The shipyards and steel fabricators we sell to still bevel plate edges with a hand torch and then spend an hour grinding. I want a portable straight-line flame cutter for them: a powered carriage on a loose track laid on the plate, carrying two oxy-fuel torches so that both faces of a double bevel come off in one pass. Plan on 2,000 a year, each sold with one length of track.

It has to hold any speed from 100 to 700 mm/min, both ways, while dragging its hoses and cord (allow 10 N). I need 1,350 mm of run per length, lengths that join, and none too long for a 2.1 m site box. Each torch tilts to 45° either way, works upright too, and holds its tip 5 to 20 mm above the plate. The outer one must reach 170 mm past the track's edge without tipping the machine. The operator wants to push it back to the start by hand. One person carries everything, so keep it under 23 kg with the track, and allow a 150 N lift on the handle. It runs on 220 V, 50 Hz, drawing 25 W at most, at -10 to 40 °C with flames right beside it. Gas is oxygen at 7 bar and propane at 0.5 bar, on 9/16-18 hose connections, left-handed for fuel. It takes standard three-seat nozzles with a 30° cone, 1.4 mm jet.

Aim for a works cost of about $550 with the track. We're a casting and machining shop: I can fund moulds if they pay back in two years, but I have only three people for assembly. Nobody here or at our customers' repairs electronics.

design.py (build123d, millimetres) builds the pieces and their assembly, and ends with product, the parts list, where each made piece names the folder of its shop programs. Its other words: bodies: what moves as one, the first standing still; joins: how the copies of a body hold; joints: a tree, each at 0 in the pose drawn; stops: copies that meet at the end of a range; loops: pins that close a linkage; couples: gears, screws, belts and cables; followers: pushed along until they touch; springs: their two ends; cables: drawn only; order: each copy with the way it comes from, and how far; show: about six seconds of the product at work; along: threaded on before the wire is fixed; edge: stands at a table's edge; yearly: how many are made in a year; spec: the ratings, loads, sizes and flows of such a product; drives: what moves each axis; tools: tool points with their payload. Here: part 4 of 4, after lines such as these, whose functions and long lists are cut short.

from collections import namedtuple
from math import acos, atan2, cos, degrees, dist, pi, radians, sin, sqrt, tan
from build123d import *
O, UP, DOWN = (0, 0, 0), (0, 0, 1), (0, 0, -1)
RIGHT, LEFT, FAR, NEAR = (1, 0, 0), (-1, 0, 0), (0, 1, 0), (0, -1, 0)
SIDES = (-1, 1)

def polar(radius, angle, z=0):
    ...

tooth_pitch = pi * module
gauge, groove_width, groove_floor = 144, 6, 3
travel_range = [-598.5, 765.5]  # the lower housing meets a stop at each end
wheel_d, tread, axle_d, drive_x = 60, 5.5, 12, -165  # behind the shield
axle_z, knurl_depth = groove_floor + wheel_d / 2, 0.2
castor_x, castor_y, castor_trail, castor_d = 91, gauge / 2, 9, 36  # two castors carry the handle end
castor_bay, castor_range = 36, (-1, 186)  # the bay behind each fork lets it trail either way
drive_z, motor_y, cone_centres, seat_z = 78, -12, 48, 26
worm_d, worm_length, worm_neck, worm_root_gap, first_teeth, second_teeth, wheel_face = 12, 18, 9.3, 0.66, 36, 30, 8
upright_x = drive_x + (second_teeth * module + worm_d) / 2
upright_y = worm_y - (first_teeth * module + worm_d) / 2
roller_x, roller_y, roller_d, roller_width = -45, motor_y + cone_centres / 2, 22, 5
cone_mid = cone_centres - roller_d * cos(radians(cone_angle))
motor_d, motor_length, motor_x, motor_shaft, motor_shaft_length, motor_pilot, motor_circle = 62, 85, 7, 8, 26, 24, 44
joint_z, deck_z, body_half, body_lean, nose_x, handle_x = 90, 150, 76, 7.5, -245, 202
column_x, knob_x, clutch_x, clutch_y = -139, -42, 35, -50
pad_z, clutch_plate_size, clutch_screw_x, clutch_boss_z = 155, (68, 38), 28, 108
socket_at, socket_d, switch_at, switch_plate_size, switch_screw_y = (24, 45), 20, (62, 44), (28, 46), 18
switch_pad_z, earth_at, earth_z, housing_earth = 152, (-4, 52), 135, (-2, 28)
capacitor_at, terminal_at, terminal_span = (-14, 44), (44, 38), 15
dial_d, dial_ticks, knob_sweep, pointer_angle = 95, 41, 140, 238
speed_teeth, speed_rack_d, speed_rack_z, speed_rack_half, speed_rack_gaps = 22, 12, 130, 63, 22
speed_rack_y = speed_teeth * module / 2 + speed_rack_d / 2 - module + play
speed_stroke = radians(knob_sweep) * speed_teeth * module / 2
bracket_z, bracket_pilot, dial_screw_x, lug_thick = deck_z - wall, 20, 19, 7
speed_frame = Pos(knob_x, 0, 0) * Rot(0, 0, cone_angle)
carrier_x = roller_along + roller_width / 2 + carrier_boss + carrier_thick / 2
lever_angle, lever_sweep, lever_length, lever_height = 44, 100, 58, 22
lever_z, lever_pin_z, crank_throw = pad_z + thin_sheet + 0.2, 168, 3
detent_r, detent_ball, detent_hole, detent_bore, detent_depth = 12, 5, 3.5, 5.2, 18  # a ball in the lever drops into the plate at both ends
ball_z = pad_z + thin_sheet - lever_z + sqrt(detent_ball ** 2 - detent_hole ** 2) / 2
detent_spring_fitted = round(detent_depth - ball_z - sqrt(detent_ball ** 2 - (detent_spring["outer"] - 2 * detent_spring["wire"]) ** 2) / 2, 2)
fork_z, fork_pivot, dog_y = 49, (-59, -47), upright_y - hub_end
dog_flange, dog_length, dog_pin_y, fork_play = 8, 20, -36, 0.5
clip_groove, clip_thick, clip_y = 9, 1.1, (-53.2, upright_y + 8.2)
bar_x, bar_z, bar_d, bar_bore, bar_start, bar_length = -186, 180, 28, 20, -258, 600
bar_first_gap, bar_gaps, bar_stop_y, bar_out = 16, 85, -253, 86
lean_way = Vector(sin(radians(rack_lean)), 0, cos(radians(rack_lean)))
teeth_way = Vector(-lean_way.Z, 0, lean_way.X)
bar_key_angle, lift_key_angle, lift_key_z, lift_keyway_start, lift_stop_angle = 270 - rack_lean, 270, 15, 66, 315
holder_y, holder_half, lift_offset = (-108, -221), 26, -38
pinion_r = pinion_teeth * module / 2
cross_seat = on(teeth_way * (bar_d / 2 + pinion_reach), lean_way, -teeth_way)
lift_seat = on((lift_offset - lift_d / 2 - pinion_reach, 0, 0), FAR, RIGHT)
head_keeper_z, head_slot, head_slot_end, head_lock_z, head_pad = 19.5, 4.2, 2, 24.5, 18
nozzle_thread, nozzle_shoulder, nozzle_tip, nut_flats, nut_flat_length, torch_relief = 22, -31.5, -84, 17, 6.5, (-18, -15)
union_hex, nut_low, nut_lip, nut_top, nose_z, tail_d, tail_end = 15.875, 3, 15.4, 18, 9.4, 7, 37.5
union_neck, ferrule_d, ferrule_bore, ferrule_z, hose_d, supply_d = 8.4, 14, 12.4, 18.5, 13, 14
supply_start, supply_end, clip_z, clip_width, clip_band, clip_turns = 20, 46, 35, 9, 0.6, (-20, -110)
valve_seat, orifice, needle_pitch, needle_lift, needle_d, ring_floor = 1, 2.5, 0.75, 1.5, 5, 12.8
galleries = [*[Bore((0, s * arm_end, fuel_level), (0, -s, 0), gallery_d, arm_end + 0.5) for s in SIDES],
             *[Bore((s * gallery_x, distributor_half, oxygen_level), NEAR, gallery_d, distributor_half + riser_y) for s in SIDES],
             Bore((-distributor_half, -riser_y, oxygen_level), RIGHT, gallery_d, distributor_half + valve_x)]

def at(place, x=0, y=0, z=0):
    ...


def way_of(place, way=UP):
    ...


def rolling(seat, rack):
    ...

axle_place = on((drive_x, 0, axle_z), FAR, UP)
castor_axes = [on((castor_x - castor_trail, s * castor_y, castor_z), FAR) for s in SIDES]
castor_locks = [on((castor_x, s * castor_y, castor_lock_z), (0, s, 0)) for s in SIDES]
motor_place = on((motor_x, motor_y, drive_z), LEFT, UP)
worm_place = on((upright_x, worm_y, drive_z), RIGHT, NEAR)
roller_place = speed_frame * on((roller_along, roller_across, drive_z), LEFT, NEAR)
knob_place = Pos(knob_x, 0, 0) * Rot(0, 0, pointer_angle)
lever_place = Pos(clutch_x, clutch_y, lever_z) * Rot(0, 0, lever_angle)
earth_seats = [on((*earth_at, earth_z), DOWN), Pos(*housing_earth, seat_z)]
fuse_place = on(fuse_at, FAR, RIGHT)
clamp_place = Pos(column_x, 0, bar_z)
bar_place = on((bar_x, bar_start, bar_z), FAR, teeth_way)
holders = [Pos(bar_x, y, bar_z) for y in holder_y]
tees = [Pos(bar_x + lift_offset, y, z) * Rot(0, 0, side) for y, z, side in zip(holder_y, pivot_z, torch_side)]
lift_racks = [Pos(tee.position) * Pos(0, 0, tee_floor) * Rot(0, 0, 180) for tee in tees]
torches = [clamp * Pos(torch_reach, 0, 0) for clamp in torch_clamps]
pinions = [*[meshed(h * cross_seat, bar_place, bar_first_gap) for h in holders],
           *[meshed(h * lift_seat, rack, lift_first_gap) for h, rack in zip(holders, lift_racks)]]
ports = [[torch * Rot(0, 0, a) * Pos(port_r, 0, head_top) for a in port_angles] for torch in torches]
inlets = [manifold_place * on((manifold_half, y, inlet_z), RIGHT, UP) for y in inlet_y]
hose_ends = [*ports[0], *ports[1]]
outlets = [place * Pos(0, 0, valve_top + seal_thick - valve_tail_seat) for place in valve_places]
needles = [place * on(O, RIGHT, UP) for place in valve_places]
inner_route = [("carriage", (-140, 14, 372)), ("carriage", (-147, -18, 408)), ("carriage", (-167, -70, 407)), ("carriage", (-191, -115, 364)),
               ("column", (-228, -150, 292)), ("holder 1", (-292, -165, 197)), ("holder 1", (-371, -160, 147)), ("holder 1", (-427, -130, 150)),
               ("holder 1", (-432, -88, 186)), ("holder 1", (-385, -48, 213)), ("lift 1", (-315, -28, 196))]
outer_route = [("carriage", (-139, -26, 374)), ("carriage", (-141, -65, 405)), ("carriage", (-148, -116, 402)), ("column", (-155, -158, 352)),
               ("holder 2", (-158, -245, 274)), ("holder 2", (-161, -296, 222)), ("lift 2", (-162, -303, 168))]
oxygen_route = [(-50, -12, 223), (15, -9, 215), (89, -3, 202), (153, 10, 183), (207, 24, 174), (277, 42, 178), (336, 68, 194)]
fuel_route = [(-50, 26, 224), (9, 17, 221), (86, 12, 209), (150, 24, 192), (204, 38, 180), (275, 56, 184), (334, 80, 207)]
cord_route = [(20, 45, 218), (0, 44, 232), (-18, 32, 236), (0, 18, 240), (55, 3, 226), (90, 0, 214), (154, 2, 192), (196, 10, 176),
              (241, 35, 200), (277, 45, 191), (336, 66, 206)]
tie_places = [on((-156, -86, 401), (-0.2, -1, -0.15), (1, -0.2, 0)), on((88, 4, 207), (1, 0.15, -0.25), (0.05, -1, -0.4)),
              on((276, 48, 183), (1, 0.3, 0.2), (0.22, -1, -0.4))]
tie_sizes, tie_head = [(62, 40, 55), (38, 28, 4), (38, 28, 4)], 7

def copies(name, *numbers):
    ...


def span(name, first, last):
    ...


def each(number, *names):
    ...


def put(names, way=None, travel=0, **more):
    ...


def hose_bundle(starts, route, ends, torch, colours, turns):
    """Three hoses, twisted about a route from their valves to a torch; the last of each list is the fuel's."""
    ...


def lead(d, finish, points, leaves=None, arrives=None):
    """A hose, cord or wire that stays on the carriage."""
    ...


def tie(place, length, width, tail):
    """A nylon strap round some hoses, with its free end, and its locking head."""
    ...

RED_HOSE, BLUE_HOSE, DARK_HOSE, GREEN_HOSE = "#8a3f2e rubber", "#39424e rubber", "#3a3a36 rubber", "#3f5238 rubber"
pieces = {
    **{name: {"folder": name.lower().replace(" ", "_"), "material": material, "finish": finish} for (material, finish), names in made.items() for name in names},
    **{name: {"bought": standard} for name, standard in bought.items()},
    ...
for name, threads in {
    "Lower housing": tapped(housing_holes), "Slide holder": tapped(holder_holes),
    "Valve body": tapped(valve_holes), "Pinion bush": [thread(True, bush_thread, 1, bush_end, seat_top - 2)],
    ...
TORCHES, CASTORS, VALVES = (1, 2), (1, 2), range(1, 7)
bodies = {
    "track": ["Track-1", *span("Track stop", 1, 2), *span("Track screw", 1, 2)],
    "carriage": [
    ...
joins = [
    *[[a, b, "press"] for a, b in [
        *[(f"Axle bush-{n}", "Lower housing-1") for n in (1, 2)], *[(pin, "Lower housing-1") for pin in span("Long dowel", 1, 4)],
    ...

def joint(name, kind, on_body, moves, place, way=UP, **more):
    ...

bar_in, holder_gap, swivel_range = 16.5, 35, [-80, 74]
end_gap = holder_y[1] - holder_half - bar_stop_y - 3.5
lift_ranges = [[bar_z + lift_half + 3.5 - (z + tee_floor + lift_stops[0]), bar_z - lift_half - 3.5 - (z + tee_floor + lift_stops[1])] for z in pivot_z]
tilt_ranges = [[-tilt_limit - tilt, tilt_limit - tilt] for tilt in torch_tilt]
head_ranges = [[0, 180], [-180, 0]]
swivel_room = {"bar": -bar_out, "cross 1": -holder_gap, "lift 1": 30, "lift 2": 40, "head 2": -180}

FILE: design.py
lift_room = [{"bar": -bar_out, "cross 1": -holder_gap, "tilt 1": 10}, {"bar": -bar_out, "head 2": -180}]
head_room = [{"bar": -bar_out, "lift 1": 10, "lift 2": -30}, {"bar": -bar_out}]
tilt_room = [{"bar": -bar_out, "cross 1": -20, "lift 1": 22}, {"bar": -bar_out, "lift 2": 30, "head 2": -180}]
valve_range = [-360 * needle_lift / needle_pitch, 480]
joints = [
    joint("travel", "slide", "track", "carriage", Pos(0, 0, groove_floor), RIGHT, range=travel_range, lifts_off=True),
    joint("drive wheels", "hinge", "carriage", "drive axle", axle_place),
    joint("worm wheel", "hinge", "carriage", "axle wheel", axle_place * Pos(0, 0, upright_y)),
    # The grooves keep the castors straight; they swing outward once the carriage is lifted off the track
    *[joint(f"castor swivel {n}", "hinge", "carriage", f"castor {n}", Pos(place.position), range=sorted(-s * end for end in castor_range),
            holds_by=each(n, "Castor lock screw", "Castor stem")) for n, s, place in zip(CASTORS, SIDES, castor_locks)],
    *[joint(f"castor wheel {n}", "hinge", f"castor {n}", f"castor wheel {n}", place) for n, place in zip(CASTORS, castor_axes)],
    joint("transmission shaft", "hinge", "carriage", "transmission", Pos(upright_x, upright_y, drive_z)),
    joint("worm shaft", "hinge", "carriage", "worm", worm_place),
    joint("motor", "hinge", "carriage", "rotor", motor_place, DOWN),
    joint("speed knob", "hinge", "carriage", "knob", Pos(knob_x, 0, deck_z), range=[-knob_sweep, knob_sweep], holds_by=each(1, "Knob wave washer", "Speed knob")),
    joint("roller shift", "slide", "carriage", "carrier", speed_frame * Pos(carrier_x, speed_rack_y, speed_rack_z), RIGHT, range=[-speed_stroke, speed_stroke]),
    joint("roller", "hinge", "carrier", "roller", roller_place, DOWN),
    joint("clutch lever", "hinge", "carriage", "lever", lever_place, range=[-lever_sweep, 0], holds_by=each(1, "Detent ball", "Clutch plate")),
    joint("detent", "slide", "lever", "ball", lever_place * Pos(detent_r, 0, ball_z), range=[0, 1]),
    joint("clutch fork", "hinge", "carriage", "fork", Pos(*fork_pivot, fork_z)),
    joint("clutch dog", "slide", "drive axle", "dog", axle_place * Pos(0, 0, dog_y), range=[-3.5, 0]),
    # With the hoses and the tail weight, the mass centre lies about 29 inside the near wheels when the bar is square and full out.
    joint("swivel", "hinge", "carriage", "column", clamp_place, range=swivel_range, after=swivel_room, holds_by=each(1, "Column clamp", "Column")),
    joint("bar", "slide", "column", "bar", Pos(bar_x, 0, bar_z), FAR, range=[-bar_out, bar_in], holds_by=each(1, "Column clamp", "Cross bar")),
    joint("cross 1", "slide", "bar", "holder 1", holders[0], FAR, range=[-holder_gap, bar_out + bar_in], after={"bar": -bar_out},
          holds_by=["Slide holder-1", "Cross bar-1"]),
    joint("cross 2", "slide", "bar", "holder 2", holders[1], FAR, range=[-end_gap, bar_out + holder_gap], after={"bar": -bar_out, "cross 1": bar_out},
          holds_by=["Slide holder-2", "Cross bar-1"]),
    *[joint(f"lift {n}", "slide", f"holder {n}", f"lift {n}", holders[n - 1] * Pos(lift_offset, 0, 0), range=lift_ranges[n - 1], after=lift_room[n - 1],
            holds_by=each(n, "Slide holder", "Lift rack")) for n in TORCHES],
    *[joint(f"head {n}", "hinge", f"lift {n}", f"head {n}", tees[n - 1] * Pos(0, 0, head_lock_z), range=head_ranges[n - 1], after=head_room[n - 1],
            holds_by=each(n, "Head screw", "Lift rack")) for n in TORCHES],
    *[joint(f"tilt {n}", "hinge", f"head {n}", f"torch {n}", tees[n - 1], RIGHT, range=tilt_ranges[n - 1], after=tilt_room[n - 1],
            holds_by=each(n, "Tilt clamp", "Torch clamp")) for n in TORCHES],
    *[joint(f"handwheel {n}", "hinge", f"holder {2 - n % 2}", f"handwheel {n}", place) for n, place in enumerate(pinions, 1)],
    *[joint(f"valve {n}", "screw", "carriage", f"needle {n}", place * Pos(0, 0, 9), range=valve_range, pitch=needle_pitch) for n, place in enumerate(needles, 1)],
]
limits = {
    "travel": [[f"Track stop-{n}", "Lower housing-1"] for n in (1, 2)],
    "speed knob": 2 * [each(1, "Roller carrier", "Rack bracket")],
    "clutch lever": 2 * [each(1, "Clutch lever", "Clutch plate")],
    "bar": [["Stop screw-2", "Column clamp-1"], each(1, "Tilt clamp", "Lower housing")],
    "cross 1": [["Slide holder-1", "Handwheel-4"], each(1, "Tilt clamp", "Lower housing")],
    "cross 2": [["Slide holder-2", "Stop screw-1"], ["Handwheel-4", "Slide holder-1"]],
    **{f"lift {n}": [[f"Stop screw-{n + k}", f"Slide holder-{n}"] for k in (2, 4)] for n in TORCHES},
    **{f"tilt {n}": 2 * [[f"Torch clamp-{n}", f"Set screw-{n + 1}"]] for n in TORCHES},
    **{f"head {n}": 2 * [[f"Set screw-{n + 3}", f"Lift rack-{n}"]] for n in TORCHES},
    **{f"valve {n}": [each(n, "Valve needle", "Valve body"), each(n, "Valve needle", "Packing washer")] for n in VALVES},
}
stops = [{"joint": j["name"], "at": end, "between": pair} for j in joints for end, pair in zip(j.get("range", ()), limits.get(j["name"], ()))]

# 1460 rpm at light load x (0.315 to 3.17) / (36 x 30) on 60 mm wheels gives 80 to 808 mm/min at 50 Hz.
couples = [
    {"follows": "drive wheels", "drive": "travel", "ratio": degrees(2 / wheel_d), "between": ["Wheel-1", "Track-1"], "friction": True},
    *[{"follows": f"castor wheel {n}", "drive": "travel", "ratio": degrees(2 / castor_d), "between": [f"Castor wheel-{n}", "Track-1"], "friction": True} for n in CASTORS],
    {"follows": "worm wheel", "drive": "drive wheels", "ratio": 1, "between": each(1, "Axle worm wheel", "Clutch dog")},
    {"follows": "transmission shaft", "drive": "worm wheel", "ratio": second_teeth, "between": each(1, "Transmission shaft", "Axle worm wheel")},
    {"follows": "worm shaft", "drive": "transmission shaft", "ratio": first_teeth, "between": each(1, "Worm shaft", "First worm wheel")},
    {"follows": "roller", "drive": "worm shaft", "ratio": -cone_mid / roller_d, "between": each(1, "Friction roller", "Driven cone"), "friction": True},
    {"follows": "motor", "drive": "roller", "ratio": -roller_d / cone_mid, "between": each(1, "Motor cone", "Friction roller"), "friction": True},
    {"follows": "roller shift", "drive": "speed knob", "ratio": -speed_stroke / knob_sweep, "between": each(1, "Speed rack", "Speed pinion")},
    *[{"follows": f"handwheel {n}", "drive": f"cross {n}", "ratio": -degrees(1 / pinion_r) * rolling(cross_seat, bar_place),
       "between": [f"Rack pinion-{n}", "Cross bar-1"]} for n in TORCHES],
    *[{"follows": f"handwheel {n + 2}", "drive": f"lift {n}", "ratio": degrees(1 / pinion_r) * rolling(lift_seat, lift_racks[0]),
       "between": [f"Rack pinion-{n + 2}", f"Lift rack-{n}"]} for n in TORCHES],
]

# Supply: one rail, 220 V AC, 0.15 A, from the shop's mains by the three-core cord (0.75 mm2), keyed plug and socket.
# Live: socket > the fuse holder's rear contact > 1 A fuse > common of the on-off-on switch, whose centre position stops the drive.
# The switch's two outputs reach poles 1 and 2 of the terminal block; each feeds one motor winding, with the run capacitor across them.
# Neutral: socket > pole 3 > the windings' common end. There is no brake, encoder or board.
# Earth: socket > one lug on the body and one on the lower housing, each on bare metal under a screw of its own.
wire_d = 1.8
socket_pin = [at(Pos(*socket_at, pad_z - 20), *polar(5, 10 + 80 * k)) for k in range(3)]
switch_lug = [(switch_at[0], switch_at[1] + 8 * k, bracket_z - 18) for k in (-1, 0, 1)]
pole = lambda k, row: (terminal_at[0] + 5 * row, terminal_at[1] + 7 * (k - 2), seat_z + 12)
fuse_lug = [at(fuse_place, 0, -5, z) for z in (-14, -24)]
motor_lead = lambda k: (motor_x + 10 + 5 * k, motor_y + motor_d / 2, drive_z)
capacitor_lead = lambda k: (capacitor_at[0] - 10, capacitor_at[1] + 7 * k - 10.5, seat_z + 22)
service_loop = lambda y: [(36 + 13 * cos(k * pi / 3), y + k / 3, 96 - 13 * sin(k * pi / 3)) for k in range(7)]  # lets the body lift clear
cables = [
    *hose_bundle(outlets[:3], inner_route, ports[0], "torch 1", (DARK_HOSE, DARK_HOSE, RED_HOSE), 1),
    *hose_bundle(outlets[3:], outer_route, ports[1], "torch 2", (BLUE_HOSE, BLUE_HOSE, RED_HOSE), -1),
    lead(supply_d, GREEN_HOSE, [at(inlets[0], z=supply_end), *oxygen_route], RIGHT),
    lead(supply_d, RED_HOSE, [at(inlets[1], z=supply_end), *fuel_route], RIGHT),
    lead(6.5, "black rubber", [(*socket_at, pad_z + 46), *cord_route], UP),
    *[part for place, size in zip(tie_places, tie_sizes) for part in tie(place, *size)],
    *[lead(wire_d, f"{colour} plastic", [start, *service_loop(27 + 4.5 * k), end], DOWN, DOWN) for k, (colour, start, end) in enumerate([
        ("green", socket_pin[2], at(earth_seats[1], 5.4, 0, 1)), ("red", switch_lug[0], pole(1, 1)), ("white", switch_lug[2], pole(2, 1)),
        ("blue", socket_pin[1], pole(3, 1)), ("brown", socket_pin[0], fuse_lug[1]), ("brown", switch_lug[1], fuse_lug[0])])],
    lead(wire_d, "green plastic", [socket_pin[2], (10, 49, 124), (earth_at[0] + 5.4, earth_at[1], earth_z - 1)], DOWN, UP),
    *[lead(wire_d, f"{colour} plastic", [motor_lead(4 - k), pole(k, 0)], FAR, DOWN) for k, colour in enumerate(("red", "white", "blue"), 1)],
    *[lead(wire_d, "black plastic", [capacitor_lead(k), (8, 30 + 7 * k, 60), pole(k, -1)], UP, DOWN) for k in (1, 2)],
]


def group(name, *moves):
    return {"group": name, "steps": list(moves)}


def hose_end_steps(n, nut, place):
    """A union nut goes over its tail before the ferrule is crimped on."""
    return group(f"hose end {n}", put(f"Hose tail-{n}"), put(nut, way_of(place), 40), put(f"Ferrule-{n}", way_of(place), 25))


def pinion_steps(n):
    out = way_of(pinions[n - 1])
    return [*[put(name, out, 45) for name in each(n, "Rack pinion", "Pinion bush")], *[put(name, out, 22) for name in each(n, "Wave washer", "Handwheel")],
            put(f"Spring pin-{n + 3}", way_of(pinions[n - 1], LEFT), 18)]


def torch_steps(n):
    up, tee = way_of(torches[n - 1]), tees[n - 1]
    return [
        group(f"torch {n}", put(f"Torch body-{n}"), put([*span("Oxygen nipple", 2 * n - 1, 2 * n), f"Fuel nipple-{n}"], up, 10),
              put(f"Nozzle-{n}", way_of(torches[n - 1], DOWN), 20), put(f"Nozzle nut-{n}", way_of(torches[n - 1], DOWN), 70)),
        group(f"holder {n}", put(f"Slide holder-{n}"), put(f"Slide key-{n}", DOWN, 20), put(f"Slide key-{n + 3}", FAR, 20),
              put(f"Lift rack-{n}", DOWN, 135), put(copies("Stop screw", n + 2, n + 4), way_of(lift_racks[0], polar(1, lift_stop_angle)), 10),
              put([f"Gib screw-{3 * n}", f"Thumb screw-{n}"], FAR, 20), *pinion_steps(n + 2),
              put(span("Gib screw", 3 * n - 2, 3 * n - 1), lean_way, 20), put(f"Wing screw-{n}", lean_way, 20),
              put(f"Tilt clamp-{n}", DOWN, 20), put(f"Set screw-{n + 3}", way_of(tee, NEAR), 10), put(f"Head screw-{n}", way_of(tee, FAR), 15),
              put(f"Torch clamp-{n}", way_of(tee, RIGHT), 40),
              put(f"Set screw-{n + 1}", way_of(tee, FAR), 10), put(f"Wing screw-{n + 2}", way_of(tee, NEAR), 20),
              put(f"@torch {n}", up, 105), put(f"Wing screw-{n + 4}", way_of(torches[n - 1], FAR), 20))]


hose_nuts = ["Oxygen nut-1", "Oxygen nut-2", "Fuel nut-1", "Oxygen nut-3", "Oxygen nut-4", "Fuel nut-2"]
bearing = lambda size, n: each(n, f"Bearing {size} inner", f"Bearing {size} outer")
# Thread lock goes on the set, gib and stop screws, the knob nuts, and the screws of roller, carrier, manifold and tail weight.
# The motor cone is pushed against its bearing before its set screw is tightened. A gauge bar clocks each key as it is pressed in.
# The gear case is greased, the cones run dry, and all that oxygen touches is degreased after brazing.
order = [
    put("Track-1"),
    put(span("Track stop", 1, 2), UP, 10), put(span("Track screw", 1, 2), UP, 15),
    group("worm", put("Worm shaft-1"), put(bearing(6900, 1), RIGHT, 55)),
    group("fork", put("Clutch fork-1"), put("Dowel-5", UP, 10)),
    group("crank", put("Clutch shaft-1"), put("Crank pin-1", DOWN, 8)),
    group("lever", put("Clutch lever-1"), put("Detent spring-1", DOWN, 20)),
    group("driven cone", put("Driven cone-1"), put("Cone spring-1", LEFT, 60)),
    group("gear case", put("Gear case-1"), put(bearing(688, 1), UP, 90), put(bearing(688, 3), RIGHT, 105), put(bearing(688, 4), RIGHT, 20),
          put(span("Dowel", 3, 4), UP, 10)),
    group("transmission", put("Transmission shaft-1"), put("First worm wheel-1", UP, 35), put("Spring pin-1", RIGHT, 20)),
    group("lid", put("Gear lid-1"), put(bearing(688, 2), DOWN, 10)),
    group("motor", put("Motor bracket-1"), put(each(1, "Motor", "Motor rotor"), RIGHT, 30), put(span("Lock washer M4", 1, 4), LEFT, 30),
          put(span("Motor screw", 1, 4), LEFT, 15), put("Motor fan-1", RIGHT, 16), put("Motor cone-1", LEFT, 25)),
    *[group(f"castor {n}", put(f"Castor fork-{n}"), put(f"Castor stem-{n}", UP, 12), put(f"Castor wheel-{n}", DOWN, 35), put(f"Castor pin-{n}", NEAR, 20)) for n in CASTORS],
    *[group(f"castor lock {n}", put(f"Castor lock screw-{n}"), put(f"Castor lock nut-{n}", way, 14)) for n, way in zip(CASTORS, (FAR, NEAR))],
    group("roller", put("Friction roller-1"), put(bearing(624, 1), way_of(roller_place), 8)),
    group("speed control", put("Rack bracket-1"), put("Speed rack-1", way_of(roller_place), 115), put("Speed pinion-1", DOWN, 65),
          put("Roller carrier-1", DOWN, 10), put("Carrier screw-1", UP, 30), put("@roller", way_of(roller_place), 8), put("Screw M4-5", way_of(roller_place), 12)),
    group("body", put("Body-1"), put("Column-1", UP, 10), put(span("Column screw", 1, 4), DOWN, 75),
          put("Power socket-1", UP, 25), put("Socket nut-1", DOWN, 60), put("@speed control", DOWN, 95),
          put("Dial ring-1", UP, 35), put(span("Dial screw", 1, 2), UP, 20), put("Knob wave washer-1", UP, 30), put("Dial pointer-1", UP, 30),
          put("Speed knob-1", UP, 30), put("Knob pin-1", way_of(knob_place, FAR), 30),
          put("Switch plate-1", UP, 10), put(span("Screw M3", 5, 6), UP, 10),
          put("Direction switch-1", path=[[0, 0, -13], [0, -3, -17], [0, 0, -60]]), put("Panel nut-1", path=[[0, 0, 7], [0, 4, 18]]),
          put("Earth lug-1", DOWN, 50), put("Lock washer M4-5", DOWN, 50), put("Screw M4-6", DOWN, 60),
          put("Clutch plate-1", UP, 10), put(span("Screw M3", 3, 4), UP, 10), put("@crank", DOWN, 90),
          put("Detent ball-1", UP, 20), put("@lever", UP, 20), put("Spring pin-3", way_of(lever_place, NEAR), 20)),
    group("shield", put("Shield plate-1"), put(span("Washer M6", 1, 8), NEAR, 5), put("Shield plate-2", NEAR, 5), put(span("Rivet", 1, 6), NEAR, 15)),
    group("carriage", put("Lower housing-1"), put("Axle bush-1", NEAR, 12), put("Axle bush-2", FAR, 12), put(span("Long dowel", 1, 2), UP, 10),
          put("Run capacitor-1", UP, 70), put("Screw M3-7", UP, 75), *[put(name, UP, 80) for name in ("Earth lug-2", "Lock washer M4-6", "Screw M4-7")],
          put(span("Dowel", 1, 2), UP, 75), put("@gear case", UP, 80), put(span("Screw M5", 1, 4), UP, 85),
          put("Axle worm wheel-1", path=[[0, 12, 0], [0, 0, 90]]), put("Clutch dog-1", path=[[0, -4, 0], [0, 0, 85]]), put("Clutch spring-1", UP, 80),
          put("Drive axle-1", NEAR, 170), put("Dog pin-1", UP, 80), put(span("E-clip", 1, 2), UP, 80),
          put("@transmission", UP, 90, lead=tooth_pitch, at=[upright_x, upright_y, axle_z]), put("@lid", UP, 10), put(span("Screw M4", 1, 2), UP, 12),
          put("@worm", path=[[100, 0, 0], [0, 0, 30]], lead=tooth_pitch, at=at(worm_place)),
          put("Bearing retainer-1", path=[[50, 0, 0], [0, 0, 40]]), put(span("Screw M3", 1, 2), RIGHT, 10),
          put("@driven cone", path=[[45, 0, 0], [0, 0, 40]]), put("Spring pin-2", UP, 35),
          put("Wheel-1", NEAR, 25), put("Wheel-2", FAR, 25), put(span("Wheel pin", 1, 2), DOWN, 45),
          put("@castor 1", DOWN, 40), put("@castor lock 1", NEAR, 10), put("@castor 2", DOWN, 40), put("@castor lock 2", FAR, 10),
          put("Fork post-1", UP, 70), put("@fork", path=[[0, 0, 10], [0, -4, 0], [0, 0, 50]]), put("Post washer-1", UP, 45), put("Post screw-1", UP, 75),
          put("@motor", path=[[6, 0, 0], [0, 0, 80]]), put(span("Long dowel", 3, 4), UP, 90),
          put(span("Lock washer M5", 1, 2), UP, 20), put(span("Bracket screw", 1, 2), UP, 85), put("Set screw-1", UP, 30),
          put("Terminal block-1", UP, 90), put(span("Screw M3", 8, 9), UP, 95), put("Fuse holder-1", FAR, 30), put("Panel nut-2", path=[[0, -28, 0], [0, 0, 60]]),
          put("@body", UP, 70), put(span("Body screw", 1, 6), UP, 75)),
    put("@carriage", UP, 10),
    put(span("Shield spacer", 1, 2), NEAR, 10), put("@shield", NEAR, 10), put(span("Washer M6", 9, 10), NEAR, 5), put(span("Shield screw", 1, 2), NEAR, 35),
    group("column clamp", put("Column clamp-1"), put("Slide key-3", DOWN, 15)),
    put("@column clamp", UP, 60), put("Clamp washer-1", FAR, 15), put("Clamp bolt-1", FAR, 35), put("Bar wing screw-1", UP, 35),
    *torch_steps(1), *torch_steps(2),
    group("bar", put("Cross bar-1"), put("@holder 1", NEAR, 230), *pinion_steps(1), put("@holder 2", NEAR, 110), *pinion_steps(2),
          put("Stop screw-1", -teeth_way, 10)),
    put("@bar", NEAR, 460), put("Stop screw-2", -teeth_way, 10),
    put("Tail weight-1", FAR, 40), put("Clamp bolt-2", FAR, 50),
    group("manifold", put("Manifold-1"), put(each(1, "Oxygen inlet", "Fuel inlet"), RIGHT, 10), put(["Oxygen nipple-5", "Fuel nipple-3"], UP, 10),
          put("Gallery plug-6", FAR, 5)),
    put("@manifold", UP, 10), put(span("Screw M4", 3, 4), UP, 45),
    group("oxygen riser", put("Riser-1"), put("Oxygen nut-5", UP, 25)), group("fuel riser", put("Riser-2"), put("Fuel nut-3", UP, 25)),
    group("valves", put("Distributor-1"), put("@oxygen riser", DOWN, 8), put("@fuel riser", DOWN, 8), put(span("Valve body", 1, 6), UP, 8),
          *[put(f"Gallery plug-{n}", -Vector(g.way), 5) for n, g in enumerate(galleries, 1)],
          *[put(name, way_of(place), 30) for n, place in enumerate(needles, 1)
            for name in each(n, "Valve needle", "Packing washer", "O-ring", "Packing nut", "Valve knob", "Knob nut")]),
    put("@valves", UP, 15), put(span("Tail seal", 1, 6), UP, 10),
    # Each torch hose is crimped on the bench, screwed into its valve, and then coupled to its torch.
    *[step for n in VALVES for step in (group(f"valve end {n}", put(f"Valve tail-{n}"), put(f"Ferrule-{n + 6}", UP, 25)), put(f"@valve end {n}", UP, 10))],
    *[step for n, gas in enumerate(("Oxygen", "Fuel"), 1) for step in (
        group(f"supply {n}", put(f"Supply tail-{n}"), *[put(name, RIGHT, 45) for name in (f"{gas} supply nut-1", f"{gas} hose-1", f"Hose clip-{n}")]),
        put(f"@supply {n}", RIGHT, 12))],
    *[step for n, (nut, place) in enumerate(zip(hose_nuts, hose_ends), 1) for step in (hose_end_steps(n, nut, place), put(f"@hose end {n}", way_of(place), 12))],
    put("Power plug-1", UP, 15),
]

shut = {f"valve {n}": valve_range[0] for n in VALVES}
gas = lambda n: {"of": "oxygen", "bar": 7} if n % 3 else {"of": "propane", "bar": 0.5}
mouth = lambda place: at(place, z=tail_end - 2)
flows = [{**gas(n), "in": mouth(inlets[n % 3 == 0]), "out": mouth(outlets[n - 1]), "open": {**shut, f"valve {n}": 0}, "shut": shut} for n in VALVES]
flows += [{**gas(n), "in": mouth(port), "out": at(torches[0], *way_out)}
          for n, (port, way_out) in enumerate(zip(ports[0], [(0, 0, nozzle_tip + 20), (0, -3.4, -17.5), (0, -4.5, -23.5)]), 1)]

product = {
    "name": "Rail-guided oxy-fuel cutting carriage with two torches",
    "yearly": 2000,
    "pieces": pieces,
    "bodies": bodies,
    "joins": joins,
    "joints": joints,
    "stops": stops,
    "couples": couples,
    "loops": [{"between": ["fork", "lever"], "type": "slot", "at": [clutch_x - crank_throw, clutch_y, fork_z + 1.5], "axis": UP, "along": RIGHT}],
    "followers": [{"joint": "clutch dog", "between": ["Clutch dog-1", "Dowel-5"], "toward": 1},
                  {"joint": "detent", "between": each(1, "Detent ball", "Clutch plate"), "toward": -1}],
    "springs": [{"copy": "Clutch spring-1", "from": ["drive axle", [drive_x, clip_y[0] + clip_thick, axle_z]], "to": ["dog", [drive_x, dog_y - dog_length, axle_z]]},
                {"copy": "Detent spring-1", "from": ["lever", at(lever_place, detent_r, 0, detent_depth)],
                 "to": ["ball", at(lever_place, detent_r, 0, detent_depth - detent_spring_fitted)]}],
    "drives": [{"joint": "travel", "by": ["Motor-1", "Motor rotor-1"], "rated": 13, "peak": 20, "speed": 13.4}],  # wheel slip limits the pull
    "tools": [{"on": f"Nozzle-{n}", "at": at(place, z=nozzle_tip), "payload_kg": 0} for n, place in enumerate(torches, 1)],
    "cables": cables,
    "order": order,
    "edge": [0, -1, 168],
    "show": [
        {"move": {"lift 1": 28, "lift 2": 30, "bar": -45, "clutch lever": -lever_sweep}, "seconds": 0.8},
        {"move": {"head 2": -90, "head 1": 30, "tilt 2": -45, "tilt 1": -35, "swivel": -8, "travel": -150}, "seconds": 0.7},
        {"move": {"head 2": -180, "head 1": 0, "cross 1": 30, "cross 2": 20, "travel": -300}, "seconds": 0.8},
        {"move": {"head 2": -90, "cross 1": 0, "cross 2": 0, "swivel": 0, "speed knob": -100}, "seconds": 0.7},
        {"move": {"head 2": 0, "tilt 1": 0, "tilt 2": 0}, "seconds": 0.6},
        {"move": {"lift 1": 0, "lift 2": 0, "bar": 0, "clutch lever": 0, "valve 1": 300, "valve 5": 300}, "seconds": 0.8},
        {"move": {"travel": 500}, "seconds": 2.6, "steady": True}],
    "spec": {
        "grams": 22000,
        "volts": 220, "watts": 25, "celsius": [-10, 40], "flows": flows,
        "mates": [[inlet, "9/16-18"] for inlet in each(1, "Oxygen inlet", "Fuel inlet")],
        "loads": [{"on": "Body-1", "newtons": 150, "way": UP, "at": [handle_x - 12, 0, 140]}],
    },
}
